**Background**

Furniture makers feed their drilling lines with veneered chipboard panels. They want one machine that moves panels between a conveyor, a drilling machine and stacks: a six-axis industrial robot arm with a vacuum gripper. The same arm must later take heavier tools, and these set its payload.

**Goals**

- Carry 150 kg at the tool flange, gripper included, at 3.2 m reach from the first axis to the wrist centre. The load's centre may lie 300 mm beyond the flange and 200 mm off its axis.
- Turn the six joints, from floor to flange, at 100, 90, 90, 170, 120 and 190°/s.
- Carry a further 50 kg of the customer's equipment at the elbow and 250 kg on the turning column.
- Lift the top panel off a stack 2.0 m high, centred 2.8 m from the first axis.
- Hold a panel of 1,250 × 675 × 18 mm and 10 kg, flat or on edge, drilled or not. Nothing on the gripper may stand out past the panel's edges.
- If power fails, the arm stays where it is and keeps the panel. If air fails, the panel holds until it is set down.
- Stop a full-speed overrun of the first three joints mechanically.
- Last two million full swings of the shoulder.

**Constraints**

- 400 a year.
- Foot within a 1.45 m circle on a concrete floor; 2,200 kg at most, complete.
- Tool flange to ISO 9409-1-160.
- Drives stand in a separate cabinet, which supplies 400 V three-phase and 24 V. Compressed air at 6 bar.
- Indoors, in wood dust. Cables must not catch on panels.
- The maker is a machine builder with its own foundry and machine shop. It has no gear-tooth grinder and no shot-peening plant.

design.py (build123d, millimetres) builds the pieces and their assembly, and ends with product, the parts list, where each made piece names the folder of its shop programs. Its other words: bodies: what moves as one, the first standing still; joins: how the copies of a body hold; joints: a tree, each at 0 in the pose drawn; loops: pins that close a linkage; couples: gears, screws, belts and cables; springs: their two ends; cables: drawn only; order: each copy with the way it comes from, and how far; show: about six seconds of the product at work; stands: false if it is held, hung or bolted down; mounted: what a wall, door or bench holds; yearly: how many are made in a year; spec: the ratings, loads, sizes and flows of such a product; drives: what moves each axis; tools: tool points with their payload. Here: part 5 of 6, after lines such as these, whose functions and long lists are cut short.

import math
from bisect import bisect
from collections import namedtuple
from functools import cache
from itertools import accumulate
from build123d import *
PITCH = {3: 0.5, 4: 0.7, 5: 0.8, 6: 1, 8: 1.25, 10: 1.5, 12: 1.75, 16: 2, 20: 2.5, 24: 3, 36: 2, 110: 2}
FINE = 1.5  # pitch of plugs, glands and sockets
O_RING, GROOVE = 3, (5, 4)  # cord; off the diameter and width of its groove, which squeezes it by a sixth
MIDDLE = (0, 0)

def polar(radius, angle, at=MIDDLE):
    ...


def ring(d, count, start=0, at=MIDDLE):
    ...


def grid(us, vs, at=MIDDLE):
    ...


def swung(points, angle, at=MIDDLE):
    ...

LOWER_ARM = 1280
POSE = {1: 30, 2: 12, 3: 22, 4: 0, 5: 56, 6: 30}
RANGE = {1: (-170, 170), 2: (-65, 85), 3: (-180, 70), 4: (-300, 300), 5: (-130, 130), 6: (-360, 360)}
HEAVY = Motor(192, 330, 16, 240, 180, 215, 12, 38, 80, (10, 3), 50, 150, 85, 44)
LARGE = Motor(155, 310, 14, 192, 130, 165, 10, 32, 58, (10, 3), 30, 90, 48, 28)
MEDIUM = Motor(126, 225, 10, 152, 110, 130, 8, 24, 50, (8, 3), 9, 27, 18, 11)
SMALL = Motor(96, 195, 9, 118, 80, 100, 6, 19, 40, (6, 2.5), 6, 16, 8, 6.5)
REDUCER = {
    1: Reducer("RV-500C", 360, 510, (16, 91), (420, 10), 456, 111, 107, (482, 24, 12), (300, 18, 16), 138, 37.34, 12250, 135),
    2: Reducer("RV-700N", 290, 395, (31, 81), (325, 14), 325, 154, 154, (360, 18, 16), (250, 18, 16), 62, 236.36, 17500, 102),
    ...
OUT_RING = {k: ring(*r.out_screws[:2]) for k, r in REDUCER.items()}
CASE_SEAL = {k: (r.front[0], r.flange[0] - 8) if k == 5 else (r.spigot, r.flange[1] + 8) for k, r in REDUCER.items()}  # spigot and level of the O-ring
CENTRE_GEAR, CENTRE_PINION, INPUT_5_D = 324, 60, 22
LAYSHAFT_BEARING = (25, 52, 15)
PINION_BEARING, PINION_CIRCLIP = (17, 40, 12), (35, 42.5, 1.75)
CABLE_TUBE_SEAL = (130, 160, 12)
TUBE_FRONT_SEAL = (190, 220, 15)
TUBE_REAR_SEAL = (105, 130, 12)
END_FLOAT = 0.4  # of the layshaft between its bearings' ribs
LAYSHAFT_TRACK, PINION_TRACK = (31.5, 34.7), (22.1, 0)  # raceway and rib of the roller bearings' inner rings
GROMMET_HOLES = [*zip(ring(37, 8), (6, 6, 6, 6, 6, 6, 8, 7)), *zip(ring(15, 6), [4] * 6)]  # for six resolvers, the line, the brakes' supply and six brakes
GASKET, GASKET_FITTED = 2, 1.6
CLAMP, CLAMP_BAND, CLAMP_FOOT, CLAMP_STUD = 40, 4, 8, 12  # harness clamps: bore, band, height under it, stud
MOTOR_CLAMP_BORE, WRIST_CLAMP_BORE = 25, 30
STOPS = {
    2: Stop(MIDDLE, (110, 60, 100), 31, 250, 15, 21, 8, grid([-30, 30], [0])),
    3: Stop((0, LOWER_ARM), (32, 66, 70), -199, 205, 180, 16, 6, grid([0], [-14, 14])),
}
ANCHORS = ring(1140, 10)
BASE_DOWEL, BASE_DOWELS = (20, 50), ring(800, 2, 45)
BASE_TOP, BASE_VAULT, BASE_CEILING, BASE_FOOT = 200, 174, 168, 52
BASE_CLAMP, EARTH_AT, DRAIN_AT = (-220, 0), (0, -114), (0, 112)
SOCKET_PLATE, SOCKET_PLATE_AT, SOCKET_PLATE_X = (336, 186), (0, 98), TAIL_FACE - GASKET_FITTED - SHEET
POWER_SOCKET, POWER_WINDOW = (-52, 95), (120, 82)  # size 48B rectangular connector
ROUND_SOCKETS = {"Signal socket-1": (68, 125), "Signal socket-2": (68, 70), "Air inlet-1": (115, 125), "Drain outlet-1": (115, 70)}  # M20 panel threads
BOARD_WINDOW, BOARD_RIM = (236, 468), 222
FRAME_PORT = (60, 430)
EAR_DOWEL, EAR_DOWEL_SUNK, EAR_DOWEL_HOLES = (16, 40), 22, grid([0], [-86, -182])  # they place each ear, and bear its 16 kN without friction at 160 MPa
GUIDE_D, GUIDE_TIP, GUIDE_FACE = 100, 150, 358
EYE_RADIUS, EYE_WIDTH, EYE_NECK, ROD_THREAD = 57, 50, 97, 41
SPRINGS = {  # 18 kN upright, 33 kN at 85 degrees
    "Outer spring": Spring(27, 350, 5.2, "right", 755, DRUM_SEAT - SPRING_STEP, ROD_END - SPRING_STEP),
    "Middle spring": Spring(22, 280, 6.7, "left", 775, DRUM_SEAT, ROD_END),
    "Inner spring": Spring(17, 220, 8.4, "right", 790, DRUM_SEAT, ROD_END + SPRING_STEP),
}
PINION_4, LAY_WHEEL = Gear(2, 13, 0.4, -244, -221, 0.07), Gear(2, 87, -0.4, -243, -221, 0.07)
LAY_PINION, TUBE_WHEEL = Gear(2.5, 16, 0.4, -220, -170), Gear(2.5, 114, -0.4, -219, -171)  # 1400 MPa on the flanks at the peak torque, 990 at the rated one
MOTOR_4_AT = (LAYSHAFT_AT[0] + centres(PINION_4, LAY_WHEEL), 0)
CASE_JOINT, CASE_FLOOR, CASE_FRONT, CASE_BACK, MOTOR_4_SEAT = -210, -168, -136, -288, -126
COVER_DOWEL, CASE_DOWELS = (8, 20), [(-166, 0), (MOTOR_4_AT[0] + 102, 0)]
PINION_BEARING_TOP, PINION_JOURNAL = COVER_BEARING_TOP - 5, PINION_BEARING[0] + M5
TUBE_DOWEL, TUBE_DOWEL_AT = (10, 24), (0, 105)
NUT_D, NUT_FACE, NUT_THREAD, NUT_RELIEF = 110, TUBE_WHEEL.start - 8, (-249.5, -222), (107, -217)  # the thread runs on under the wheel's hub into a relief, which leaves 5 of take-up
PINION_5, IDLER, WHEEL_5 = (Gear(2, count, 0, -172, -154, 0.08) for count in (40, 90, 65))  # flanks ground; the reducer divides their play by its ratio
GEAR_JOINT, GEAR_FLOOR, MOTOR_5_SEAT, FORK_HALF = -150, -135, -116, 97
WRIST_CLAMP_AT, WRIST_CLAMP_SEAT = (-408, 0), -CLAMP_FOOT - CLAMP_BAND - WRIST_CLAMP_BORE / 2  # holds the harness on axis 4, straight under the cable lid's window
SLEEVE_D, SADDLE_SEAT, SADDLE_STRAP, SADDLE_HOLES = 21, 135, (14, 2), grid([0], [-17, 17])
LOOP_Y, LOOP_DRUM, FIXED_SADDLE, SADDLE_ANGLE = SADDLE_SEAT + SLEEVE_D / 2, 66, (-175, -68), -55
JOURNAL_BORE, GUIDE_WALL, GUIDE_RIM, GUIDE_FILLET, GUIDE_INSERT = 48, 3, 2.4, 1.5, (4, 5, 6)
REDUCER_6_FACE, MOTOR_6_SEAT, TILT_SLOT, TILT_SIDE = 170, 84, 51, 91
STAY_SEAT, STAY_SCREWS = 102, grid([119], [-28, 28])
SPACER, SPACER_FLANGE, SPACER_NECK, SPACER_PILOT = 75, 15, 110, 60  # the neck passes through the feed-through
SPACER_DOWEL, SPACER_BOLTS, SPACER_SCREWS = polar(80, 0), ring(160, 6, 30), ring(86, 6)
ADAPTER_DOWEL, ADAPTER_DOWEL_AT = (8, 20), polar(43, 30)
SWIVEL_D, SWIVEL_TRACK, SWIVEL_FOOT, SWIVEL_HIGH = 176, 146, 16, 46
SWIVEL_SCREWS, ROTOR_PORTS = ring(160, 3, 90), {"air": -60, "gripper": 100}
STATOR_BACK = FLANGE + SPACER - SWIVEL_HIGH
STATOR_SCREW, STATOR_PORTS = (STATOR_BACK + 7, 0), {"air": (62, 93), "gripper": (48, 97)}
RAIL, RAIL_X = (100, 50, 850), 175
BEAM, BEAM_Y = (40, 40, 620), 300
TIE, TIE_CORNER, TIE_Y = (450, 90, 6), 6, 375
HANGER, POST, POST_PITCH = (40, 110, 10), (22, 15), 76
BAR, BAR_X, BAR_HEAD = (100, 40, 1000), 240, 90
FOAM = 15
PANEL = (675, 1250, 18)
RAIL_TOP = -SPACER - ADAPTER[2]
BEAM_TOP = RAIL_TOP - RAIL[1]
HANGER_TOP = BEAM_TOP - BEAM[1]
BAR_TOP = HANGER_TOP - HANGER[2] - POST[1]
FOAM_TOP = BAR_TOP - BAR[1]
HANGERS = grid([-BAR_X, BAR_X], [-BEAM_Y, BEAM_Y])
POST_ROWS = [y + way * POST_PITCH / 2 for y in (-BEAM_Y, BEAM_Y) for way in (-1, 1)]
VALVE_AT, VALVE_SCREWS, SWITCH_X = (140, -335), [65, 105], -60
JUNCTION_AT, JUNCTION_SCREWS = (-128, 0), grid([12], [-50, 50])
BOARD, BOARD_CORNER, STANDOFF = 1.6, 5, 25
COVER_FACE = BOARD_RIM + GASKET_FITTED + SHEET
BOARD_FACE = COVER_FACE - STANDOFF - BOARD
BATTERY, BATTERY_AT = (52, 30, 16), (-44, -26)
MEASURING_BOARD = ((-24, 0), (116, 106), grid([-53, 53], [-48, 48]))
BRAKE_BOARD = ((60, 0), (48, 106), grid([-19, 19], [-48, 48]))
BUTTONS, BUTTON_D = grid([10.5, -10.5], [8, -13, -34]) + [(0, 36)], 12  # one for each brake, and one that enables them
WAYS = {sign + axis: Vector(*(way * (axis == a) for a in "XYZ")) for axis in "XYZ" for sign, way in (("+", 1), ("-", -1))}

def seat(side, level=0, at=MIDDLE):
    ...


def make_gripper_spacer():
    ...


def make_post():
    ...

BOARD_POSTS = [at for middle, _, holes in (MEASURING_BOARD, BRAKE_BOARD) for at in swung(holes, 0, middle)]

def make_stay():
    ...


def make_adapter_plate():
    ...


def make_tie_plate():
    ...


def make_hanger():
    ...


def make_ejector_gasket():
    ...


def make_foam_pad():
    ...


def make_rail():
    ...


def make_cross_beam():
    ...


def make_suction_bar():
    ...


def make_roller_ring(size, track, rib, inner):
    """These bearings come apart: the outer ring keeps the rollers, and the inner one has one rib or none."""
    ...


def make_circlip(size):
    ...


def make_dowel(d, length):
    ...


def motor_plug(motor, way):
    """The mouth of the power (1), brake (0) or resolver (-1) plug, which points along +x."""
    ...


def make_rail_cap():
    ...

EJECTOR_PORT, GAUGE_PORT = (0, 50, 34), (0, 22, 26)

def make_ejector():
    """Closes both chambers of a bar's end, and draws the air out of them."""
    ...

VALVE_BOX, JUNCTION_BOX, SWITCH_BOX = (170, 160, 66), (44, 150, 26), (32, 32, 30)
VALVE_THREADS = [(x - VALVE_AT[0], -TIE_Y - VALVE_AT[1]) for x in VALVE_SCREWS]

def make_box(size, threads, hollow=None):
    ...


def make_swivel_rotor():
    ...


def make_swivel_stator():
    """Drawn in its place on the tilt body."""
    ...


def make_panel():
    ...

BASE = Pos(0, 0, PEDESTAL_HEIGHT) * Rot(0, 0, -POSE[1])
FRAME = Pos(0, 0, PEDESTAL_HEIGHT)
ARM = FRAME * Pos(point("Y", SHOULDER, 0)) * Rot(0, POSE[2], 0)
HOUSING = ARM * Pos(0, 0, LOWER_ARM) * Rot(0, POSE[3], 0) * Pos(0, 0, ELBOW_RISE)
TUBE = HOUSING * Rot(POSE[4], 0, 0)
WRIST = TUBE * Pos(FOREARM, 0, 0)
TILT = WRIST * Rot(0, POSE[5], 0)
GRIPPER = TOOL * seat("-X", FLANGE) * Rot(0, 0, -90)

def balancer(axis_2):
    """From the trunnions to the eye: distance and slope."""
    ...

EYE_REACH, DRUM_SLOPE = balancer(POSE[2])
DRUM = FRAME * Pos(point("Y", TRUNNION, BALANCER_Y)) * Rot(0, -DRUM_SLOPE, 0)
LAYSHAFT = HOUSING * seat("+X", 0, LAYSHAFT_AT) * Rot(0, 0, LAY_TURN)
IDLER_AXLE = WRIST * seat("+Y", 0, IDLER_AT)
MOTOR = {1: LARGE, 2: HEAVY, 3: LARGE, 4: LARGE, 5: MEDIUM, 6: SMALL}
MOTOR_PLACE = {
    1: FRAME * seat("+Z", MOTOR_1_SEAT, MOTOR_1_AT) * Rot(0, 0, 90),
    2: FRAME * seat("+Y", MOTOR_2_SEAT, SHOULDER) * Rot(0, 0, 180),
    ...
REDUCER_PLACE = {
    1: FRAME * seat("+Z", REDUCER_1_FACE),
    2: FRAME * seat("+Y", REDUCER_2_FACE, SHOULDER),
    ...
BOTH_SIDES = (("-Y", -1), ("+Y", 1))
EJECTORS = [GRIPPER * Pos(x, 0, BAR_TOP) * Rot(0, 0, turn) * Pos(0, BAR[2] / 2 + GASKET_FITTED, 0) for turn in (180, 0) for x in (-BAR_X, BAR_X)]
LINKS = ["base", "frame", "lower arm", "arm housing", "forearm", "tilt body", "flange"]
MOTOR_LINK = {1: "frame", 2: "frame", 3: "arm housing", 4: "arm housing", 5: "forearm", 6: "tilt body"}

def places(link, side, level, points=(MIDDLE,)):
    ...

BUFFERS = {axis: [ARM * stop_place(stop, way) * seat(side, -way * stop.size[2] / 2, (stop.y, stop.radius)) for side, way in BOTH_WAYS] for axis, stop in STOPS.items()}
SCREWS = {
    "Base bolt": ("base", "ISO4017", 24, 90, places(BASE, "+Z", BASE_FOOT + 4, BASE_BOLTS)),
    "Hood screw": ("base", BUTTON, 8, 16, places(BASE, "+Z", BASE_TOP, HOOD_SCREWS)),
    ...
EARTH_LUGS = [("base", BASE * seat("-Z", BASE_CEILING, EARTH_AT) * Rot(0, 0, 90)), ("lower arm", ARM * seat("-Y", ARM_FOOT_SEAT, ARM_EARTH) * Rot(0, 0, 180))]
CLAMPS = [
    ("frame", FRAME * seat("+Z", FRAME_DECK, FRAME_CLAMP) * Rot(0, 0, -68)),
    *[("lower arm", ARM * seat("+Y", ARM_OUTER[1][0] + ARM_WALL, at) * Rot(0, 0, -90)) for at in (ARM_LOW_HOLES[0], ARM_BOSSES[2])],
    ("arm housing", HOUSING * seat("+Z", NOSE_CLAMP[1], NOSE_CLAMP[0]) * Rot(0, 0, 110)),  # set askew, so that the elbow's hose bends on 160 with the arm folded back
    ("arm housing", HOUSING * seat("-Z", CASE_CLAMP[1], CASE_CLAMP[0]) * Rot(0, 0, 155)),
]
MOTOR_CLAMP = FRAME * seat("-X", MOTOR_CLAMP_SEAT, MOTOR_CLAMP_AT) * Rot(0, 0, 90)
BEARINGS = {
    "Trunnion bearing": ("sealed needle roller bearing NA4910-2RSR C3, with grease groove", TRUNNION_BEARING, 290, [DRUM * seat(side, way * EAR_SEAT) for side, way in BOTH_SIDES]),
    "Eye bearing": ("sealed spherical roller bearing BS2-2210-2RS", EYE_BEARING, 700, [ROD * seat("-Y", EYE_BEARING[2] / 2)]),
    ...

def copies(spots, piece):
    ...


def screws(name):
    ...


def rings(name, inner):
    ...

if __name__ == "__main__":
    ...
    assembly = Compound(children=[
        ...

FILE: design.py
        *copies(BEARINGS["Layshaft bearing"][3], make_roller_ring(LAYSHAFT_BEARING, *LAYSHAFT_TRACK, inner=True)),  # Layshaft bearing inner
        *copies([spot * Pos(0, 0, k * END_FLOAT) for k, spot in enumerate(BEARINGS["Layshaft bearing"][3])], make_roller_ring(LAYSHAFT_BEARING, *LAYSHAFT_TRACK, inner=False)),  # Layshaft bearing outer
        *copies(BEARINGS["Pinion bearing"][3], make_roller_ring(PINION_BEARING, *PINION_TRACK, inner=True)),  # Pinion bearing inner
        *copies(BEARINGS["Pinion bearing"][3], make_roller_ring(PINION_BEARING, *PINION_TRACK, inner=False)),  # Pinion bearing outer
        HOUSING * seat("+X", PINION_BEARING_TOP, MOTOR_4_AT) * make_circlip(PINION_CIRCLIP),  # Pinion circlip-1
        *rings("Idler bearing", inner=True),  # Idler bearing inner
        *rings("Idler bearing", inner=False),  # Idler bearing outer
        *rings("Tilt bearing", inner=True),  # Tilt bearing inner
        *rings("Tilt bearing", inner=False),  # Tilt bearing outer
        GRIPPER * Pos(*SPACER_DOWEL, -12) * make_dowel(12, 30),  # Tool dowel-1
        GRIPPER * make_gripper_spacer(),  # Gripper spacer-1
        GRIPPER * Pos(0, 0, RAIL_TOP) * make_adapter_plate(),  # Adapter plate-1
        GRIPPER * Pos(*ADAPTER_DOWEL_AT, -SPACER - ADAPTER_DOWEL[1] / 2) * make_dowel(*ADAPTER_DOWEL),  # Adapter dowel-1
        GRIPPER * Pos(0, 0, -SPACER) * make_swivel_rotor(),  # Swivel rotor-1
        TILT * make_swivel_stator(),  # Swivel stator-1
        TILT * Pos(0, 0, STAY_SEAT) * make_stay(),  # Stay-1
        *copies(places(GRIPPER, "+Z", RAIL_TOP, grid([-RAIL_X, RAIL_X], [0])), make_rail()),  # Rail
        *copies([p for side, way in BOTH_SIDES for p in places(GRIPPER, side, way * RAIL[2] / 2, grid([-RAIL_X, RAIL_X], [RAIL_TOP - RAIL[1] / 2]))], make_rail_cap()),  # Rail cap
        *copies(places(GRIPPER, "+Z", RAIL_TOP, grid([0], [-TIE_Y, TIE_Y])), make_tie_plate()),  # Tie plate
        *copies(places(GRIPPER, "+Z", BEAM_TOP, grid([0], [-BEAM_Y, BEAM_Y])), make_cross_beam()),  # Cross beam
        *copies(places(GRIPPER, "+Z", HANGER_TOP - HANGER[2], HANGERS), make_hanger()),  # Hanger
        *copies(places(GRIPPER, "+Z", BAR_TOP, grid([-BAR_X, BAR_X], POST_ROWS)), make_post()),  # Post
        *copies(places(GRIPPER, "+Z", BAR_TOP, grid([-BAR_X, BAR_X], [0])), make_suction_bar()),  # Suction bar
        *copies(places(GRIPPER, "+Z", FOAM_TOP - FOAM, grid([-BAR_X, BAR_X], [0])), make_foam_pad()),  # Foam pad
        *copies([p * seat("-Y", (GASKET - GASKET_FITTED) / 2) for p in EJECTORS], make_ejector_gasket()),  # Ejector gasket
        *copies(EJECTORS, make_ejector()),  # Ejector
        GRIPPER * Pos(*VALVE_AT, RAIL_TOP + TIE[2]) * make_box(VALVE_BOX, VALVE_THREADS, (RAIL_X - VALVE_AT[0], -TIE_Y - VALVE_AT[1])),  # Valve block-1
        GRIPPER * Pos(SWITCH_X, TIE_Y, RAIL_TOP + TIE[2]) * make_box(SWITCH_BOX, [MIDDLE]),  # Vacuum switch-1
        GRIPPER * Pos(*JUNCTION_AT, -SPACER) * make_box(JUNCTION_BOX, JUNCTION_SCREWS),  # Junction box-1
        GRIPPER * Pos(0, 0, FOAM_TOP - FOAM - PANEL[2]) * make_panel(),  # Panel-1
        *screws("Base bolt"),  # Base bolt
        *screws("Hood screw"),  # Hood screw
        *screws("Socket plate screw"),  # Socket plate screw
        *screws("Power socket screw"),  # Power socket screw
        *screws("Earth screw"),  # Earth screw
        *screws("Cable tube screw"),  # Cable tube screw
        *screws("Carrier 1 screw"),  # Carrier 1 screw
        *screws("Case 1 screw"),  # Case 1 screw
        *screws("Case 2 screw"),  # Case 2 screw
        *screws("Motor 1 screw"),  # Motor 1 screw
        *screws("Motor 2 screw"),  # Motor 2 screw
        *screws("Stop pin screw"),  # Stop pin screw
        *screws("Ear screw"),  # Ear screw
        *screws("Board cover screw"),  # Board cover screw
        *screws("Board screw"),  # Board screw
        *screws("Carrier 2 screw"),  # Carrier 2 screw
        *screws("Carrier 3 screw"),  # Carrier 3 screw
        *screws("Pivot screw"),  # Pivot screw
        *screws("Sleeve screw"),  # Sleeve screw
        *screws("Block buffer screw"),  # Block buffer screw
        *screws("Buffer screw"),  # Buffer screw
        *screws("Arm earth screw"),  # Arm earth screw
        *screws("Rear plate screw"),  # Rear plate screw
        *screws("Rear cap screw"),  # Rear cap screw
        *screws("Guide screw"),  # Guide screw
        *screws("Piston screw"),  # Piston screw
        *screws("Case 3 screw"),  # Case 3 screw
        *screws("Motor 3 screw"),  # Motor 3 screw
        *screws("Motor 4 screw"),  # Motor 4 screw
        *screws("Gear cover screw"),  # Gear cover screw
        *screws("Hatch screw"),  # Hatch screw
        *screws("Extender screw"),  # Extender screw
        *screws("Wrist screw"),  # Wrist screw
        *screws("Case 5 screw"),  # Case 5 screw
        *screws("Motor 5 screw"),  # Motor 5 screw
        *screws("Journal screw"),  # Journal screw
        *screws("Gear lid screw"),  # Gear lid screw
        *screws("Cable lid screw"),  # Cable lid screw
        *screws("Saddle screw"),  # Saddle screw
        *screws("Guide saddle screw"),  # Guide saddle screw
        *screws("Cable guide screw"),  # Cable guide screw
        *screws("Carrier 5 screw"),  # Carrier 5 screw
        *screws("Case 6 screw"),  # Case 6 screw
        *screws("Motor 6 screw"),  # Motor 6 screw
        *screws("Carrier 6 screw"),  # Carrier 6 screw
        *screws("Tool screw"),  # Tool screw
        *screws("Spacer screw"),  # Spacer screw
        *screws("Swivel screw"),  # Swivel screw
        *screws("Stay screw"),  # Stay screw
        *screws("Adapter screw"),  # Adapter screw
        *screws("Tie screw"),  # Tie screw
        *screws("Beam screw"),  # Beam screw
        *screws("Hanger screw"),  # Hanger screw
        *screws("Post screw"),  # Post screw
        *screws("Ejector screw"),  # Ejector screw
        *screws("Valve screw"),  # Valve screw
        *screws("Junction screw"),  # Junction screw
    ])


# ======== The product


def at(link, *place):
    return [round(v, 4) for v in (link * Pos(*place)).position]


def way(link, direction):
    direction = WAYS[direction] if isinstance(direction, str) else Vector(direction).normalized()
    return [round(v, 7) for v in (link * Pos(direction)).position - link.position]


def each(name, count):
    return [f"{name}-{k + 1}" for k in range(count)]


def one(*names):
    return [name if name.rpartition("-")[2].isdigit() or name[0] == "@" else name + "-1" for name in names]


def thread(male, d, start, end, place=MIDDLE, pitch=0):
    return {"male": male, "d": d, "pitch": pitch or PITCH[d], "from": [*place, start], "to": [*place, end]}


def unit(name, finish, grams, **more):
    return {"bought": name, "finish": finish, "material": "steel", "grams": round(grams), **more}


def o_ring(spigot):
    return {"bought": f"ORING {spigot - GROOVE[0]}x{O_RING}"}


def of_motor(axis, what):
    size, copy = {1: ("Large", 1), 2: ("Heavy", 1), 3: ("Large", 2), 4: ("Large", 3), 5: ("Medium", 1), 6: ("Small", 1)}[axis]
    return f"{size} {what}-{copy}"


WHITE, BLUE, GREY = "#eeeeec paint", "#2f6fe0 plastic", "#9a9da0 paint"
IRON, CAST_ALUMINIUM, GEAR_STEEL, SHAFT_STEEL, PLATE = "ductile iron", "aluminium A356", "case-hardening steel 16MnCr5", "alloy steel 42CrMo4", "mild steel S235"

MADE = [
    (IRON, WHITE, ["Base", "Frame", "Lower arm", "Balancer drum", "Arm housing", "Forearm tube", "Extender", "Wrist housing", "Tilt body"]),
    (CAST_ALUMINIUM, WHITE, ["Gear cover", "Wrist gear lid", "Wrist cable lid"]),
    (PLATE, WHITE, ["Foot ring", "Pedestal drum", "Top plate", "Connector hood", "Socket plate", "Board cover", "Rear plate", "Stay"]),
    (PLATE, "#d4d4d2 paint", ["Tube hatch"]),
    ("structural steel S355", WHITE, ["Balancer ear", "Rod eye"]),
    ("structural steel S355", "steel", ["Piston", "Stop pin"]),
    (SHAFT_STEEL, "steel", ["Setting ring", "Pivot shaft", "Pivot sleeve", "Idler axle", "Tilt journal", "Tool disc"]),
    (SHAFT_STEEL, "chrome", ["Piston rod"]),
    (GEAR_STEEL, "steel", ["Tube wheel", "Layshaft", "Lay wheel", "Motor 4 pinion", "Motor 5 pinion", "Idler", "Input wheel"]),
    ("spring steel", "blackened steel", list(SPRINGS)),
    ("FR4", "green", ["Measuring board", "Brake board"]),
    ("aluminium 6061-T6", WHITE, ["Guide sleeve", "Rear cap", "Gripper spacer", "Hanger"]),
    ("aluminium 6061-T6", "aluminium", ["Cable tube", "Adapter plate", "Tie plate", "Post"]),
    ("aluminium 6063-T6", "aluminium", ["Rail", "Cross beam", "Suction bar"]),
    ("phosphor bronze", "bronze", ["Thrust washer"]),
    ("acetal (POM)", "dark grey plastic", ["Cable guide"]),
    ("rubber NBR", "black rubber", ["Ejector gasket", "Socket gasket", "Cover gasket"]),
    ("foam", "dark grey foam", ["Foam pad"]),
]
PIECES = {name: {"folder": name.lower().replace(" ", "_"), "material": material, "finish": finish} for material, finish, names in MADE for name in names}
PIECES["Piston rod"]["threads"] = [thread(True, 36, ROD_THREAD - EYE_NECK, 5 - EYE_NECK)]
PIECES["Rod eye"]["threads"] = [{"male": False, "d": 36, "pitch": PITCH[36], "from": [-EYE_NECK, 0, 0], "to": [ROD_THREAD + 3 - EYE_NECK, 0, 0]}]
PIECES |= {name: {"bought": f"{standard} M{d}x{length}", "finish": "zinc steel"} for name, (_, standard, d, length, _) in SCREWS.items()}
for size, m in (("Heavy", HEAVY), ("Large", LARGE), ("Medium", MEDIUM), ("Small", SMALL)):
    sold_as = f"AC servo motor 400 V, {m.rated} Nm, {m.peak} Nm peak, {m.square} square, with 24 V brake of {m.brake} Nm, shaft seal and resolver for 4 V at 5 kHz, 130 ohm, ratio 0.5"
    PIECES[f"{size} motor"], PIECES[f"{size} rotor"] = unit(sold_as, WHITE, 750 * m.kg), unit(sold_as, "steel", 250 * m.kg)
    PIECES[f"{size} O-ring"] = o_ring(m.spigot)
for k, r in REDUCER.items():
    sold_as = f"cycloidal reducer {r.name} class, ratio {r.ratio}, with main bearings, output seal and input gear"
    PIECES[f"Reducer {k} case"] = unit(sold_as, WHITE, 380 * r.kg)
    PIECES[f"Reducer {k} carrier"] = unit(sold_as, "steel", (520 if k == 1 else 600) * r.kg, threads=[thread(False, r.out_screws[2], 0, 2.2 * r.out_screws[2], p) for p in OUT_RING[k] if k != 5])
    PIECES[f"Reducer {k} input"] = unit(sold_as, "steel", (6 if k == 1 else 20) * r.kg)
    PIECES[f"Case {k} O-ring"] = o_ring(CASE_SEAL[k][0])
PIECES["Centre gear"] = unit(PIECES["Reducer 1 case"]["bought"], "steel", 90 * REDUCER[1].kg)
for name, (sold_as, _, grams, _) in BEARINGS.items():
    inner = 0.28 if name in ("Layshaft bearing", "Pinion bearing") else 0.55
    PIECES[f"{name} inner"], PIECES[f"{name} outer"] = unit(sold_as, "steel", inner * grams), unit(sold_as, "steel", (1 - inner) * grams)
for name, size in (("Cable tube seal", CABLE_TUBE_SEAL), ("Front seal", TUBE_FRONT_SEAL), ("Rear seal", TUBE_REAR_SEAL)):
    PIECES[name] = unit("radial shaft seal DIN 3760 A {}x{}x{} NBR".format(*size), "black rubber", size[0], material="rubber NBR")
SWIVEL = f"through-bore rotary feed-through, bore {SPACER_NECK}, one air way 10 bar and 6 slip rings 2 A, with bearing"
PIECES |= {
    "Anchor": unit("bonded floor anchor M24 with nut and washer", "blackened steel", 350),
    "Base washer": {"bought": "ISO7089 M24"},
    "Standoff": {"bought": f"STANDOFF M3x{STANDOFF}"},
    "Tool dowel": {"bought": "ISO2338 12x30"},
    "Power socket": unit("modular rectangular panel socket size 48B, 1000 V, 12 poles 70 A, 6 poles 40 A and 6 poles 16 A, keyed, with earth contact and gasket, IP65", GREY, 1100, material="aluminium"),
    "Signal socket": unit("round panel socket M20, 12 poles, keyed, with seal, IP67", "nickel", 60, material="brass", threads=[thread(True, 20, 0, -12, pitch=FINE)]),
    "Air inlet": unit("bulkhead hose fitting M20 with seal, 10 bar", "nickel", 55, material="brass", threads=[thread(True, 20, 0, -12, pitch=FINE)]),
    "Panel nut": unit("lock nut M20x1.5", "nickel", 10, material="brass", threads=[thread(False, 20, 0, 5, pitch=FINE)]),
    "Drain outlet": unit("bulkhead hose fitting M20 with seal and screw cap, for oil", "nickel", 65, material="brass", threads=[thread(True, 20, 0, -12, pitch=FINE)]),
    "Drain fitting": unit("straight hose fitting M16x1.5 with sealing ring, for oil", "nickel", 35, material="brass", threads=[thread(True, 16, 0, -12, pitch=FINE)]),
    "Grease nipple": unit("grease nipple DIN 71412 A M8x1", "zinc steel", 4, threads=[thread(True, 8, 0, -5, pitch=1)]),
    "Push button": unit("panel push button 12 mm, momentary, 2 A at 36 V DC, IP67, with guard collar, panel seal and solder pins", "nickel", 12, material="brass", threads=[thread(True, BUTTON_D, 0, -12, pitch=1)]),
    "Button nut": unit("lock nut M12x1", "nickel", 1, material="brass", threads=[thread(False, BUTTON_D, 0, 3, pitch=1)]),
    "Oil plug": unit("screw plug DIN 908 M16x1.5 with sealing ring", "blackened steel", 24, threads=[thread(True, 16, 0, -12, pitch=FINE)]),
    "Small oil plug": unit("screw plug DIN 908 M10x1 with sealing ring", "blackened steel", 7, threads=[thread(True, 10, 0, -8, pitch=1)]),
    "Buffer": unit("polyurethane block buffer {}x{}x{}, 95 Shore A, bonded to a steel plate".format(*STOPS[3].size), "light grey rubber", 240, material="TPU"),
    "Block buffer": unit("polyurethane block buffer {}x{}x{}, 60 Shore D, bonded to a steel plate".format(*STOPS[2].size), "light grey rubber", 1000, material="TPU"),
    "Tail guard": unit("polyurethane cable bushing for an 80 mm tube end", "black rubber", 90, material="TPU"),
    "Harness clamp": unit("rubber-lined hinged cable clamp 40 on a collared M10 stud", "zinc steel", 90, threads=[thread(True, 10, 0, -CLAMP_STUD)]),
    "Base clamp": unit("rubber-lined hinged cable clamp 78 on a collared M10 stud", "zinc steel", 150, threads=[thread(True, 10, 0, -CLAMP_STUD)]),
    "Motor clamp": unit(f"rubber-lined hinged cable clamp {MOTOR_CLAMP_BORE} on a collared M10 stud", "zinc steel", 65, threads=[thread(True, 10, 0, -CLAMP_STUD)]),
    "Wrist clamp": unit(f"rubber-lined hinged cable clamp {WRIST_CLAMP_BORE} on a collared M10 stud", "zinc steel", 75, threads=[thread(True, 10, 0, -CLAMP_STUD)]),
    "Saddle": unit("rubber-lined two-hole saddle clip 20", "zinc steel", 12),
    "Guide insert": {"bought": f"INSERT M{GUIDE_INSERT[0]}x{GUIDE_INSERT[2]}"},
    "Earth lug": unit("ring cable lug M6, 6 mm2", "nickel", 3, material="copper"),
    "Socket nut": {"bought": "CLINCH M6"},
    "Cover dowel": {"bought": "ISO2338 {}x{}".format(*COVER_DOWEL)},
    "Ear dowel": {"bought": "ISO2338 {}x{}".format(*EAR_DOWEL)},
    "Base dowel": {"bought": "ISO2338 {}x{}".format(*BASE_DOWEL)},
    "Tube dowel": {"bought": "ISO2338 {}x{}".format(*TUBE_DOWEL)},
    "Adapter dowel": {"bought": "ISO2338 {}x{}".format(*ADAPTER_DOWEL)},
    "Eye circlip": unit("circlip DIN 472 90x3", "blackened steel", 31, material="spring steel", flexible=True),
    "Idler circlip": unit("circlip DIN 471 20x1.2", "blackened steel", 1, material="spring steel", flexible=True),
    "Input circlip": unit("circlip DIN 471 22x1.2", "blackened steel", 2, material="spring steel", flexible=True),
    "Pinion circlip": unit("circlip DIN 472 40x1.75", "blackened steel", 5, material="spring steel", flexible=True),
    "Tube O-ring": o_ring(CABLE_TUBE_SEAL[0]),
    "Battery": unit("lithium primary battery pack 7.2 V with fuse, lead and plug", "blue plastic", 45, material="PVC"),
    "Sealing cap": unit("sealing cap 62x7", WHITE, 40),
    "Grommet": unit("split multi-cable grommet 56, for 14 cables, IP65", "black rubber", 55, material="rubber NBR"),
    "Rod bush": unit("self-lubricating bronze bush with graphite plugs, ISO 4379 60x68x40", "bronze", 280, material="bronze"),
    "Rod wiper": unit("metal-cased rod wiper 60x68x5", "black rubber", 15),
    "Lock nut": unit("bearing lock nut KM 22, M110x2", "steel", 970, threads=[thread(False, NUT_D, 0, 19)]),
    "Tube key": unit("parallel key DIN 6885 A 20x12x40", "steel", 67),
    "Layshaft key": unit("parallel key DIN 6885 A 8x7x20", "steel", 8),
    "Rail cap": unit("profile end cap 100x50", "black plastic", 35, material="PA6"),
    "Ejector": unit("multi-stage vacuum ejector head for a 100 mm suction bar, 6 bar, with non-return valve and a gauge and blow-off port", BLUE, 420, material="PA6-GF30"),
    "Valve block": unit("solenoid valve block, 4 x 2/2 normally open and 2 x 2/2 normally closed, 24 V 12 W, with air filter and non-return valve", "light grey paint", 1800, material="aluminium", threads=[thread(False, 6, 0, 13, p) for p in VALVE_THREADS]),
    "Vacuum switch": unit("vacuum switch 24 V, two channels", BLUE, 45, material="PA6-GF30", threads=[thread(False, 6, 0, 13)]),
    "Junction box": unit("sensor and valve junction box 24 V", "dark grey plastic", 320, material="PA6-GF30", threads=[thread(False, 6, 0, 13, p) for p in JUNCTION_SCREWS]),
    "Swivel rotor": unit(SWIVEL, WHITE, 1100, material="aluminium", threads=[thread(False, 6, 0, 13, p) for p in SWIVEL_SCREWS]),
    "Swivel stator": unit(SWIVEL, WHITE, 700, material="aluminium", threads=[thread(False, 6, STAY_SEAT, STAY_SEAT - 11, STATOR_SCREW)]),
    "Panel": unit("veneered chipboard panel 1250x675x18", "oak", 9900, material="MDF", prop=True),
}

BODIES = {
    "base": one("Foot ring", "Pedestal drum", "Top plate", "Base", "Reducer 1 carrier"),
    "frame": one("Frame", "Reducer 1 case", "Reducer 2 case", "Cable tube seal", "Stop pin", "Board cover", "Measuring board", "Brake board", "Battery", "Grommet", "Motor clamp", "Oil plug-1", "Oil plug-2", "Oil plug-3")
    + each("Standoff", len(BOARD_POSTS)) + each("Balancer ear", 2) + each("Ear dowel", 4) + each("Sealing cap", 2) + each("Trunnion bearing outer", 2)
    + one("Cover gasket") + each("Push button", len(BUTTONS)) + each("Button nut", len(BUTTONS)) + each("Grease nipple", 2),
    "lower arm": one("Lower arm", "Reducer 2 carrier", "Reducer 3 carrier", "Pivot shaft", "Pivot sleeve", "Eye bearing inner", "Earth lug-2") + each("Buffer", 2) + each("Block buffer", 2),
    "drum": one("Balancer drum", "Rear plate", "Rear cap", "Guide sleeve", "Rod wiper", *SPRINGS) + each("Thrust washer", 2) + each("Rod bush", 2) + each("Trunnion bearing inner", 2),
    "rod": one("Piston rod", "Piston", "Rod eye", "Eye bearing outer", "Eye circlip"),
    "arm housing": one("Arm housing", "Reducer 3 case", "Gear cover", "Front seal", "Rear seal", "Front bearing outer", "Rear bearing outer", "Pinion bearing outer", "Pinion circlip", *each("Oil plug", 7)[3:]) + each("Layshaft bearing outer", 2) + each("Cover dowel", 2),
    "forearm": one("Forearm tube", "Tube wheel", "Tube key", "Setting ring", "Lock nut", "Front bearing inner", "Rear bearing inner", "Extender", "Wrist housing", "Wrist gear lid", "Wrist cable lid", "Reducer 5 case",
                   "Idler axle", "Idler bearing inner", "Tilt journal", "Tilt bearing inner", "Idler circlip", "Tail guard", "Wrist clamp", "Saddle-1", "Oil plug-8", "Oil plug-9") + each("Tube hatch", 2) + each("Tube dowel", 2),
    "tilt body": one("Tilt body", "Reducer 5 carrier", "Reducer 6 case", "Tilt bearing outer", "Stay", "Swivel stator", "Cable guide", "Saddle-2") + each("Guide insert", 2) + each("Small oil plug", 2),
    "flange": one("Tool disc", "Reducer 6 carrier", "Tool dowel", "Gripper spacer", "Adapter plate", "Adapter dowel", "Swivel rotor", "Valve block", "Vacuum switch", "Junction box", "Panel") + each("Post", 8)
    + [copy for name in ("Rail", "Tie plate", "Cross beam", "Suction bar", "Foam pad") for copy in each(name, 2)] + [copy for name in ("Rail cap", "Hanger", "Ejector gasket", "Ejector") for copy in each(name, 4)],
    "centre gear": one("Centre gear"),
    "layshaft": one("Layshaft", "Lay wheel", "Layshaft key") + each("Layshaft bearing inner", 2),
    "idler": one("Idler", "Idler bearing outer"),
    "input 5": one("Reducer 5 input", "Input wheel", "Input circlip"),
}
PINIONS = {k: f"Motor {k} pinion-1" if k in (4, 5) else f"Reducer {k} input-1" for k in MOTOR}
for k in MOTOR:
    BODIES[MOTOR_LINK[k]] += [of_motor(k, "motor"), of_motor(k, "O-ring")] + [f"Case {k} O-ring-1"] * (k in REDUCER)
    BODIES[f"rotor {k}"] = [of_motor(k, "rotor"), PINIONS[k]]
BODIES["rotor 4"].append("Pinion bearing inner-1")
for k, (link, _) in enumerate(CLAMPS, 1):
    BODIES[link].append(f"Harness clamp-{k}")
for name, (link, *_, spots) in SCREWS.items():
    BODIES[link] += each(name, len(spots))

PRESSED = [
    ("Cable tube seal", "Frame"), ("Grommet", "Frame"), ("Front seal", "Arm housing"), ("Rear seal", "Gear cover"),
    ("Eye bearing outer", "Rod eye"), ("Rod wiper", "Guide sleeve"), ("Tail guard", "Forearm tube"), ("Tube dowel-1", "Forearm tube"), ("Tube dowel-2", "Extender"),
    ("Front bearing outer", "Arm housing"), ("Front bearing inner", "Forearm tube"), ("Rear bearing outer", "Arm housing"), ("Rear bearing inner", "Forearm tube"),
    ("Layshaft bearing outer-1", "Arm housing"), ("Layshaft bearing outer-2", "Gear cover"), ("Lay wheel", "Layshaft"), ("Tube wheel", "Forearm tube"),
    ("Pinion bearing inner", "Motor 4 pinion"), ("Pinion bearing outer", "Gear cover"), ("Idler axle", "Wrist housing"), ("Idler bearing outer", "Idler"),
    ("Tilt bearing outer", "Tilt body"), ("Tool dowel", "Tool disc"), ("Adapter dowel", "Gripper spacer"),
    *[pair for k in (1, 2) for pair in ((f"Trunnion bearing outer-{k}", f"Balancer ear-{k}"), (f"Sealing cap-{k}", f"Balancer ear-{k}"), (f"Trunnion bearing inner-{k}", "Balancer drum"),
                                        (f"Cover dowel-{k}", "Arm housing"), (f"Rod bush-{k}", "Guide sleeve"), (f"Layshaft bearing inner-{k}", "Layshaft"), (f"Rail cap-{k}", f"Rail-{k}"), (f"Rail cap-{k + 2}", f"Rail-{k}"))],
    *[pair for k in (1, 2) for pair in ((f"Guide insert-{k}", "Cable guide"), (f"Base dowel-{k}", "Top plate"))],
    *[(copy, "Frame") for copy in each("Ear dowel", 4)],
    *[(copy, "Socket plate") for copy in each("Socket nut", 4)],
    *[(copy, "Board cover") for copy in each("Standoff", len(BOARD_POSTS))],
    *[(PINIONS[k], of_motor(k, "rotor")) for k in MOTOR],
]
JOINS = [[*one(*pair), "press"] for pair in PRESSED] + [
    ["Pedestal drum-1", "Foot ring-1", "weld"],  # MAG fillet welds
    ["Top plate-1", "Pedestal drum-1", "weld"],
    ["Foam pad-1", "Suction bar-1", "glue"],
    ["Foam pad-2", "Suction bar-2", "glue"],
    ["Battery-1", "Board cover-1", "glue"],  # a self-adhesive hook-and-loop pad, from which it is pulled off
]


def hinge(name, on, moves, place, side="+Z", **more):
    return {"name": name, "type": "hinge", "on": on, "moves": moves, "at": at(place, 0, 0, 0), "axis": way(place, side), **more}


AXES = {1: (REDUCER_PLACE[1], "+Z"), 2: (ARM, "+Y"), 3: (ARM * Pos(0, 0, LOWER_ARM), "+Y"), 4: (TUBE, "+X"), 5: (WRIST, "+Y"), 6: (TILT * Pos(REDUCER_6_FACE, 0, 0), "+X")}
JOINTS = [hinge(f"axis {k}", LINKS[k - 1], LINKS[k], *AXES[k], range=[end - POSE[k] for end in RANGE[k]]) for k in AXES]
JOINTS += [hinge(f"rotor {k}", MOTOR_LINK[k], f"rotor {k}", MOTOR_PLACE[k], "-Z" if k == 6 else "+Z") for k in MOTOR]
JOINTS += [
    hinge("centre gear", "frame", "centre gear", REDUCER_PLACE[1] * Pos(0, 0, REDUCER[1].length)),
    hinge("layshaft", "arm housing", "layshaft", LAYSHAFT * Pos(0, 0, CASE_FLOOR)),
    hinge("idler", "forearm", "idler", IDLER_AXLE * Pos(0, 0, IDLER.end)),
    hinge("input 5", "forearm", "input 5", WRIST * seat("+Y", GEAR_FLOOR)),
    hinge("balancer swing", "frame", "drum", DRUM, "-Y", range=[end(balancer(angle)[1] for angle in range(RANGE[2][0], RANGE[2][1] + 1)) - DRUM_SLOPE for end in (min, max)]),
    {"name": "balancer stroke", "type": "slide", "on": "drum", "moves": "rod", "at": at(DRUM, GUIDE_FACE, 0, 0), "axis": way(DRUM, "+X"), "range": [balancer(end)[0] - EYE_REACH for end in (0, RANGE[2][1])]},
]


def couple(follows, drive, ratio, follower, driver, **more):
    return {"follows": follows, "drive": drive, "ratio": ratio, "between": one(follower, driver), **more}


RATIO = {
    1: REDUCER[1].ratio * CENTRE_GEAR / CENTRE_PINION,
    2: REDUCER[2].ratio,
    3: REDUCER[3].ratio,
    4: TUBE_WHEEL.teeth / LAY_PINION.teeth * LAY_WHEEL.teeth / PINION_4.teeth,
    5: REDUCER[5].ratio * WHEEL_5.teeth / PINION_5.teeth,
    6: REDUCER[6].ratio,
}
EFFICIENCY = {1: 0.83, 2: 0.85, 3: 0.85, 4: 0.9, 5: 0.84, 6: 0.85}
GEARING_PEAK = {k: r.peak for k, r in REDUCER.items()} | {4: 2600}  # the drives' current limits keep to these; axis 4's is set by its tooth flanks
COUPLES = [
    couple("centre gear", "axis 1", -REDUCER[1].ratio, "Centre gear", "Reducer 1 case", unit=True),
    couple("rotor 1", "centre gear", -CENTRE_GEAR / CENTRE_PINION, "Reducer 1 input", "Centre gear", unit=True),
    couple("rotor 2", "axis 2", RATIO[2], "Reducer 2 input", "Reducer 2 carrier", unit=True),
    couple("rotor 3", "axis 3", -RATIO[3], "Reducer 3 input", "Reducer 3 case", unit=True),
    couple("layshaft", "axis 4", -TUBE_WHEEL.teeth / LAY_PINION.teeth, "Layshaft", "Tube wheel"),
    couple("rotor 4", "layshaft", -LAY_WHEEL.teeth / PINION_4.teeth, "Motor 4 pinion", "Lay wheel"),
    couple("input 5", "axis 5", REDUCER[5].ratio, "Reducer 5 input", "Reducer 5 carrier", unit=True),
    couple("idler", "input 5", -WHEEL_5.teeth / IDLER.teeth, "Idler", "Input wheel"),
    couple("rotor 5", "idler", -IDLER.teeth / PINION_5.teeth, "Motor 5 pinion", "Idler"),
    couple("rotor 6", "axis 6", RATIO[6], "Reducer 6 input", "Reducer 6 carrier", unit=True),
]

# Rails, all fused in the controller's cabinet, whose stop circuit cuts the drives and the brakes' release line:
#   400 V three-phase from six drives; rated and peak 30 and 55 A for motor 2 (6 mm2), 21 and 55 A for motors 1, 3 and 4 (4 mm2), 7 and 18 A for 5 and 6 (1.5 mm2):
#       the power socket's twelve 70 A and six 40 A poles, and motor cables 1 to 6, each with an earth core that bonds the link which carries its motor. Base and lower arm have earth leads.
#   24 V, 4 A release line, and a 24 V, 4 A service line that no stop cuts, for the buttons: four of the socket's 16 A poles, brake supply cable, brake board, brake cables 1 to 6.
#   24 V, 0.3 A and the serial line: signal socket 1, signal cable, measuring board, resolver cables 1 to 6 at 4 V, 5 kHz and 31 mA each. The battery keeps the turn counts.
#   24 V, 0.6 A for the gripper: signal socket 2, gripper cable, swivel, junction box, valve block and vacuum switch. Without current the suction valves are open and the blow-off valves shut.
#   Air at 6 bar: air inlet, hose, swivel, valve block, four ejectors. At 60% vacuum the 56 cells hold 1280 N; a tube from each bar reaches the switch.
#       If the air fails, the ejectors' non-return valves keep the bars' 4.7 litres of vacuum while the robot sets the panel down; only a blow-off pulse lets it go.
FRAMES = {"base": BASE, "frame": FRAME, "lower arm": ARM, "arm housing": HOUSING, "forearm": WRIST, "tilt body": TILT, "flange": GRIPPER}


def run(link, *stations):
    """Stations (x, y, z, and a heading) of a cable way on one link."""
    return [(link, Vector(at(FRAMES[link], *s[:3])), Vector(way(FRAMES[link], s[3:]))) for s in stations]


def strand(route, place, link=BASE):
    """One cable of the bundle that follows a route, at its place in the bundle's section."""
    across, stations = Vector(way(link, "+Y")), []
    for (link, spot, heading), (_, _, last) in zip(route, route[:1] + route):
        across = (across - (heading + last) * (across.dot(heading) / (1 + heading.dot(last)))).normalized()
        stations.append((link, spot + across * place[0] + heading.cross(across) * place[1], heading))
    return stations


def plug(axis, kind):
    place = MOTOR_PLACE[axis]
    return [(MOTOR_LINK[axis], Vector(at(place, *motor_plug(MOTOR[axis], kind))), Vector(way(place, "-X")))]


def cable(d, finish, *runs):
    return {"d": d, "finish": finish, "through": [[link, [round(v, 1) for v in spot], [round(v, 3) for v in heading]] for stations in runs for link, spot, heading in stations]}


def through_clamp(k, along=0):
    link, place = CLAMPS[k - 1]
    return [(link, Vector(at(place, along, 0, CLAMP_FOOT + CLAMP_BAND + CLAMP / 2)), Vector(way(place, "+X")))]


# The harness is clamped on each side of axes 1 to 5, with a free loop in a protective hose at the shoulder, at the elbow, behind the gear case and in the wrist.
# Axis 4 twists the 2 m between clamp 5 and the wrist clamp by 150 degrees a metre at most
HARNESS = {
    "base": run("base", (*BASE_CLAMP, BASE_VAULT - 51, 1, 0, 0), (-90, 0, 80, 1, 0, 0), (0, 0, 170, 0, 0, 1)) + run("frame", (0, 0, 335, 0, 0, 1)),
    "shoulder": run("frame", (28, -72, 408, 0.4, -1, 0.1)) + through_clamp(1) + run("frame", (100, -255, 432, 0.4, -1, 0.5), (160, -345, 560, 0.5, -0.3, 1)) + run("lower arm", (-10, -335, -30, 0.4, 0.45, 1)),
    "lower arm": run("lower arm", (28, -312, 130, 0.1, -0.2, 1)) + through_clamp(2) + through_clamp(3) + run("lower arm", (15, -335, 1200, 0, -0.1, 1), (25, -405, 1370, 0.15, -0.2, 1)),
    "elbow": run("arm housing", (55, -340, 75, 0.5, 0.7, 0.8)) + through_clamp(4) + run("arm housing", (198, 100, 150, 0.25, 1, -0.5), (232, 178, 20, 0, 0.25, -1)),
    "tube": run("arm housing", (170, 265, -135, -1, 0.8, -0.3), (-20, 305, -140, -1, 0, -0.1)) + through_clamp(5) + run("arm housing", (-290, 185, -165, -1, -0.7, 0), (-410, 60, -105, -0.1, -0.6, 1), (-305, 0, 0, 1, 0, 0))
    + run("forearm", (-1400, 0, 0, 1, 0, 0), (-560, 0, 0, 1, 0, 0)),
}


def on_drum(angle):
    (x, z), (u, w) = polar(LOOP_DRUM, angle), polar(1, angle - 90)
    return x, LOOP_Y, z, u, 0, w


LOOP_RADIUS, LOOP_LEAD = 74, 20  # and the run that is left behind the fixed saddle at the range's end
LOOP_X = FIXED_SADDLE[0] - LOOP_LEAD - LOOP_DRUM * math.radians(RANGE[5][1] - POSE[5]) / 2
TILT_LOOP = run("forearm", (FIXED_SADDLE[0] - 8, LOOP_Y, FIXED_SADDLE[1], -1, 0, 0), (LOOP_X, LOOP_Y, -LOOP_RADIUS, -1, 0, 0), (LOOP_X - LOOP_RADIUS, LOOP_Y, 0, 0, 0, 1),
                (LOOP_X, LOOP_Y, LOOP_RADIUS, 1, 0, 0), (0, LOOP_Y, LOOP_DRUM, 1, 0, 0)) + run("tilt body", *(on_drum(SADDLE_ANGLE + wrap) for wrap in (163, 111, 59, 7)))
TILT_WAY = run("forearm", (WRIST_CLAMP_AT[0] + 6, 0, 5, 1, 0, 0), (-364, 36, 21, 0, 1, 0.45), (-363, 78, 40, 0.05, 1, 0.35), (-320, 121, 48, 1, 0, 0), (-160, 121, 48, 1, 0, 0), (-106, 131, -6, 0, 0.25, -1),
               (FIXED_SADDLE[0] + 15, LOOP_Y, FIXED_SADDLE[1], -1, 0, 0)) + TILT_LOOP \
    + run("tilt body", on_drum(SADDLE_ANGLE - 6), (-6, 146, -53, -0.7, 0, 0.7), (-13, 143, -17, 0.3, -0.35, 0.9), (-4, 108, 5.5, 0, -1, 0))
LOOPS = [
    through_clamp(1, 11) + HARNESS["shoulder"][2:] + HARNESS["lower arm"][:1] + through_clamp(2, -11),
    through_clamp(3, 11) + HARNESS["lower arm"][3:] + HARNESS["elbow"][:1] + through_clamp(4, -11),
    through_clamp(5, 11) + HARNESS["tube"][3:] + run("forearm", (WRIST_CLAMP_AT[0] - 11, 0, 0, 1, 0, 0)),
]


def harness(place, first, last):
    names, stations = [name for name, part in HARNESS.items() for _ in part], strand([s for part in HARNESS.values() for s in part], place)
    return stations[names.index(first):len(names) - names[::-1].index(last)]


POWER, SIGNAL, HOSE = "#cfcfcd rubber", "#dededc rubber", "#b4b6b8 plastic"
LANES = dict(zip(("motor 3", "motor 4", "air", "motor 5", "motor 6"), ring(21, 5))) | dict(zip(("resolver 3", "resolver 4", "gripper", "resolver 5", "resolver 6"), ring(32, 5, 36)))
LANES |= dict(zip(("brake 3", "brake 4", "earth", "brake 5", "brake 6"), ring(35.4, 5, 18)))
LANES |= dict(zip(("motor 1", "motor 2", "signal", "brake supply"), (polar(32, angle) for angle in (55, -15, -40, -60))))
LAST_RUN = {1: "base", 2: "base", 3: "elbow", 4: "elbow", 5: "tube", 6: "tube"}
TILT_LANES = dict(zip(("air", "gripper", "motor", "brake", "resolver"), swung([(-5, 0), (-1, 7), (4.6, 1.5), (4.4, -5.6), (-1, -7)], 0)))


def across_axis_5(lead):
    """From the wrist clamp past motor 5, round the loop in the cheek and into the cable guide."""
    return strand(TILT_WAY, TILT_LANES[lead], WRIST)


def through_motor_clamp(beside):
    return [("frame", Vector(at(MOTOR_CLAMP, along, 0, CLAMP_FOOT + CLAMP_BAND + MOTOR_CLAMP_BORE / 2 + beside)), Vector(way(MOTOR_CLAMP, "-X"))) for along in (10, -10)]


def to_motor(axis, kind):
    """From the harness to a motor's power (1), brake (0) or resolver (-1) plug."""
    lane = -4 - 6 * kind
    return {
        1: (through_motor_clamp(6.5) + run("frame", (20, 165, 565, 0.1, 1, 0.6))) * (kind > 0) + run("frame", (-20, 315, 610 + 10 * kind, -1, 0.2, 0.5)),
        2: (through_motor_clamp(-6) + run("frame", (32, 165, 610, 0.25, 1, 0.9))) * (kind > 0) + run("frame", (120, 360, 740 + 20 * kind, 0.7, 0.8, 0.3)),
        3: run("arm housing", (185, 205, -165 - 20 * kind, -1, 0.2, -0.7)),
        4: run("arm housing", (205, 208 + 12 * kind, -130, -0.6, 1, -0.3)),
        5: run("forearm", (WRIST_CLAMP_AT[0] + 6, (7, 0, -8)[kind], -10 if kind > 0 else -8, 1, 0, 0), (-370, 48, -5 + 7 * kind, -0.3, 1, 0.1 + 0.25 * kind)),
        6: across_axis_5(("brake", "motor", "resolver")[kind]) + run("tilt body", (-40, 58, lane, -1, 0, 0), (-80, 58, lane, -1, 0, 0), (-124 + 7 * kind, 58, -42 - 7 * kind, 0, 0, -1), (-113 + 4 * kind, 29 - 7 * kind, -76 - 7 * kind, 0.3, -1, 0)),
    }[axis] + plug(axis, kind)


def from_socket(y, z, depth):
    return run("base", (SOCKET_PLATE_X + depth, y, z, 1, 0, 0))


def board_lead(spot, lane):
    """From a board's plug out through the frame's port."""
    x, z = swung([spot], 0, BOARD_WINDOW)[0]
    y, height = swung([GROMMET_HOLES[lane][0]], 0, FRAME_PORT)[0]
    return run("frame", (x, BOARD_FACE - 8, z, 0, -1, 0), (125, y, height, -1, 0, 0), (88, y, height, -1, 0, 0))


def backward(stations):
    return [(link, spot, -heading) for link, spot, heading in stations[::-1]]


def to_stator(lead, x):
    y, z = STATOR_PORTS[lead]
    return across_axis_5(lead) + run("tilt body", (x, 58, 41, 0, 0, 1), (x, 58, 84, 0, 0, 1), (x + 42, y, 124, 1, 0, 0), (STATOR_BACK, y, z, 1, 0, 0))


def from_rotor(lead):
    return run("flange", (*polar(SWIVEL_D / 2, ROTOR_PORTS[lead]), SWIVEL_FOOT / 2 - SPACER, *polar(1, ROTOR_PORTS[lead]), 0))


def to_lug(k):
    link, place = EARTH_LUGS[k]
    return [(link, Vector(at(place, 0, 19, 3.2)), Vector(way(place, "-Y")))]


RESOLVER_PLUGS, BRAKE_PLUGS = grid([-37, -12, 13], [47]) + grid([-37, -12, 13], [39]), grid([-13, 0, 13], [24]) + grid([-9, 0, 9], [-48])
LINE_PLUG, BATTERY_PLUG, BRAKE_SUPPLY_PLUG = (38, 46), (36, BATTERY_AT[1]), (0, 46)
VALVE_TOP, JUNCTION_Z = RAIL_TOP + TIE[2] + VALVE_BOX[2], JUNCTION_BOX[2] / 2 - SPACER
CABLES = []
for k, (y, z) in enumerate(grid([44, 20, -4], [18, -18], POWER_SOCKET), 1):
    CABLES.append(cable(13 if k == 2 else 12 if k < 5 else 9, POWER, from_socket(y, z, 18), harness(LANES[f"motor {k}"], "base", LAST_RUN[k]), to_motor(k, 1)))
    for lead, d, kind, spots, board, hole in (("resolver", 6, -1, RESOLVER_PLUGS, MEASURING_BOARD, k - 1), ("brake", 4, 0, BRAKE_PLUGS, BRAKE_BOARD, k + 7)):
        beside_motor_1 = run("frame", (22 + 14 * k - 8 * kind, 85, 540 + 30 * k, 0, 0.6, 1), (17 + 14 * k - 8 * kind, 180, 570 + 35 * k, 0, 1, 0.3))
        CABLES.append(cable(d, SIGNAL, board_lead(swung(spots, 0, board[0])[k - 1], hole), harness(LANES[f"{lead} {k}"], "shoulder", LAST_RUN[k]) if k > 2 else beside_motor_1, to_motor(k, kind)))
CABLES += [
    cable(5, "green plastic", from_socket(POWER_SOCKET[0] - 52, POWER_SOCKET[1] + 18, 18), run("base", (-130, EARTH_AT[1], 125, 1, 0, 0)), to_lug(0)),
    cable(4, "green plastic", from_socket(POWER_SOCKET[0] - 52, POWER_SOCKET[1] - 18, 18), harness(LANES["earth"], "base", "shoulder"), run("lower arm", (0, -170, 20, 0, 1, 0.1)), to_lug(1)),
    cable(8, SIGNAL, from_socket(*ROUND_SOCKETS["Signal socket-1"], 12), harness(LANES["signal"], "base", "base"), backward(board_lead(swung([LINE_PLUG], 0, MEASURING_BOARD[0])[0], 6))),
    cable(7, POWER, from_socket(POWER_SOCKET[0] - 28, POWER_SOCKET[1] - 18, 18), harness(LANES["brake supply"], "base", "base"), backward(board_lead(swung([BRAKE_SUPPLY_PLUG], 0, BRAKE_BOARD[0])[0], 7))),
    *[cable(1.6, finish, run("frame", (BOARD_WINDOW[0] + BATTERY_AT[0] + BATTERY[0] / 2, COVER_FACE - 7, BOARD_WINDOW[1] + BATTERY_AT[1] + pole, 1, 0, 0),
                             (BOARD_WINDOW[0] + MEASURING_BOARD[0][0] + BATTERY_PLUG[0], BOARD_FACE + BOARD, BOARD_WINDOW[1] + BATTERY_PLUG[1] + pole, 0, -1, 0)))
      for pole, finish in ((1.25, "red plastic"), (-1.25, "black plastic"))],
    cable(12, "black rubber", from_socket(*ROUND_SOCKETS["Drain outlet-1"], 12), run("base", (-60, DRAIN_AT[1], 86, 1, 0, 0.1), (*DRAIN_AT, BASE_CEILING - 22, 0, 0, 1))),  # falls all the way from gearbox 1
    cable(10, HOSE, from_socket(*ROUND_SOCKETS["Air inlet-1"], 12), harness(LANES["air"], "base", "tube"), to_stator("air", -4)),
    cable(6, SIGNAL, from_socket(*ROUND_SOCKETS["Signal socket-2"], 12), harness(LANES["gripper"], "base", "tube"), to_stator("gripper", 6)),
    cable(10, HOSE, from_rotor("air"), run("flange", (VALVE_AT[0], VALVE_AT[1] + VALVE_BOX[1] / 2, VALVE_TOP - 20, 0, -1, 0))),
    cable(6, SIGNAL, from_rotor("gripper"), run("flange", (-70, 135, JUNCTION_Z, -1, 0, 0), (JUNCTION_AT[0] + 10, JUNCTION_BOX[1] / 2, JUNCTION_Z, 0, -1, 0))),
    cable(5, SIGNAL, run("flange", (JUNCTION_AT[0], -JUNCTION_BOX[1] / 2, JUNCTION_Z, 0, -1, 0), (VALVE_AT[0] - VALVE_BOX[0] / 2, VALVE_AT[1] + 40, VALVE_TOP - 35, 1, 0, 0))),
    cable(5, SIGNAL, run("flange", (JUNCTION_AT[0] - 10, JUNCTION_BOX[1] / 2, JUNCTION_Z, 0, 1, 0), (SWITCH_X, TIE_Y - SWITCH_BOX[1] / 2, RAIL_TOP + 22, 0, 1, 0))),
    *[cable(CLAMP + 4, POWER, loop) for loop in LOOPS],  # the protective hoses
    cable(SLEEVE_D, POWER, TILT_LOOP),
]
for sx, sy in grid([-1, 1], [-1, 1]):  # hoses to the ejectors
    port = (sx * BAR_X, sy * (BAR[2] / 2 + GASKET_FITTED + EJECTOR_PORT[1]), BAR_TOP + EJECTOR_PORT[2], 0, 0, -1)
    outlet = (VALVE_AT[0] + 60 * sx, VALVE_AT[1] + sy * VALVE_BOX[1] / 2, VALVE_TOP - 40, 0, sy, 0)
    between = [(175 + 30 * sx, 0, RAIL_TOP + 32, 0, 1, 0), (205 * sx, 420, RAIL_TOP + 40, 0.2 * sx, 1, 0)] if sy > 0 else [(-120, -500, RAIL_TOP + 25, -1, -0.2, 0)] * (sx < 0)
    CABLES.append(cable(12, HOSE, run("flange", outlet, *between, port)))

for sx in (-1, 1):  # each bar's vacuum to the switch, and blow-off air to its other end
    gauge = (sx * BAR_X, BAR[2] / 2 + GASKET_FITTED + GAUGE_PORT[1], BAR_TOP + GAUGE_PORT[2], 0, 0, 1)
    CABLES.append(cable(4, HOSE, run("flange", gauge, (sx * 170, 490, RAIL_TOP - 20, -sx, -0.4, 0.6), (SWITCH_X + 8 * sx, TIE_Y + SWITCH_BOX[1] / 2, RAIL_TOP + 22, 0, -1, 0))))
    outlet = (VALVE_AT[0] + 25 * sx, VALVE_AT[1] - VALVE_BOX[1] / 2, VALVE_TOP - 15, 0, -1, 0)
    CABLES.append(cable(6, HOSE, run("flange", outlet, *[(-130, -470, RAIL_TOP + 10, -1, -0.1, -0.2)] * (sx < 0), (gauge[0], -gauge[1], gauge[2], 0, 0, -1))))


def put(names, link=FRAME, side="+Z", travel=0):
    step = {"put": one(*([names] if isinstance(names, str) else names))}
    return step | {"from": way(link, side), "travel": travel} if travel else step


def put_along(name, spots, travel, first=1):
    """Copies that each come in along their own axis; those that come the same way go in one step."""
    steps = {}
    for k, spot in enumerate(spots, first):
        steps.setdefault(tuple(round(v, 3) + 0 for v in way(spot, "+Z")), put([], spot, "+Z", travel))["put"].append(f"{name}-{k}")
    return list(steps.values())


def put_round(name, spots, travel):
    """Copies on a circle that come in from its side, and then along their own axis."""
    middle = sum((spot.position for spot in spots), Vector()) / len(spots)
    return [{"put": [f"{name}-{k}"], "path": [[round(v * travel, 3) for v in way(spot, "+Z")], [round(v, 3) for v in spot.position - middle]]} for k, spot in enumerate(spots, 1)]


def put_by(copy, link, *moves):
    return {"put": [copy], "path": [[round(v, 3) for v in (link * Pos(*step)).position - link.position] for step in moves]}


def screw_round(name):
    return put_round(name, SCREWS[name][4], SCREWS[name][3] + 2)


def screw(*names):
    return [step for name in names for step in put_along(name, SCREWS[name][4], SCREWS[name][3] + 2)]


def bearing(name, k=1):
    return [f"{name} inner-{k}", f"{name} outer-{k}"]


def group(name, *steps):
    return {"group": name, "steps": list(steps)}


def reducer_group(axis):
    parts = [f"Reducer {axis} case", f"Reducer {axis} carrier"] + ["Centre gear"] * (axis == 1) + ["Reducer 5 input"] * (axis == 5)
    return group(f"reducer {axis}", put(parts), put(f"Case {axis} O-ring", REDUCER_PLACE[axis], "-Z" if axis == 5 else "+Z", 110))


def motor_group(axis):
    return group(f"motor {axis}", put([of_motor(axis, "motor"), of_motor(axis, "rotor")]), put(of_motor(axis, "O-ring"), MOTOR_PLACE[axis], "-Z", 90), put(PINIONS[axis], MOTOR_PLACE[axis], "-Z", 80),
                 *[put("Pinion bearing inner", MOTOR_PLACE[axis], "-Z", 20)] * (axis == 4))


def fit_motor(axis, travel=160):
    return [put(f"@motor {axis}", MOTOR_PLACE[axis], "+Z", travel), *screw(f"Motor {axis} screw")]


ORDER = [
    put("Foot ring"), put("Pedestal drum", travel=50), put("Top plate", travel=50), put(each("Anchor", len(ANCHORS)), travel=40), put(each("Base dowel", 2), travel=30),
    *[motor_group(axis) for axis in MOTOR], *[reducer_group(axis) for axis in REDUCER],
    group("cable tube", put("Cable tube"), put("Tube O-ring", travel=200)),
    group("turntable", put("Frame"), put("Cable tube seal", FRAME, "-Z", 80), put("Grommet", FRAME, "-X", 35), put("Stop pin", FRAME, "-Z", 60), *screw("Stop pin screw"),
          put("@reducer 1", FRAME, "-Z", 160), *screw("Case 1 screw"), put("Base", FRAME, "-Z", 90), *screw("Carrier 1 screw"),
          put("@cable tube", FRAME, "-Z", 380), *screw("Cable tube screw"), put(["Base clamp", "Drain fitting", "Earth lug"], FRAME, "-Z", 190), *screw("Earth screw")),
    put("@turntable", travel=60), *put_round("Base washer", SCREWS["Base bolt"][4], 30), *screw_round("Base bolt"),
    *fit_motor(1), put("@reducer 2", FRAME, "-Y", 200), *screw("Case 2 screw"), *fit_motor(2),
    group("lower arm", put("Lower arm"), *put_along("Block buffer", BUFFERS[2], 20), *put_along("Buffer", BUFFERS[3], 20), *screw("Block buffer screw", "Buffer screw"), put("Pivot sleeve", ARM, "+Y", 50),
          put_by("Harness clamp-2", ARM, (0, 150, 0), (0, 0, -250), (0, -250, 0)), put_by("Harness clamp-3", ARM, (0, 50, 0), (0, 0, 230), (0, -150, 0))),
    put("@lower arm", FRAME, "-Y", 120), *screw("Carrier 2 screw"), put("Earth lug-2", ARM, "-Y", 300), *screw("Arm earth screw"),
    group("guide", put("Guide sleeve"), put("Rod bush-1", DRUM, "-X", 45), put("Rod bush-2", DRUM, "+X", 50), put("Rod wiper", DRUM, "+X", 10)),
    group("piston", put("Piston rod"), put("Piston", DRUM, "-X", 20), *screw("Piston screw")),
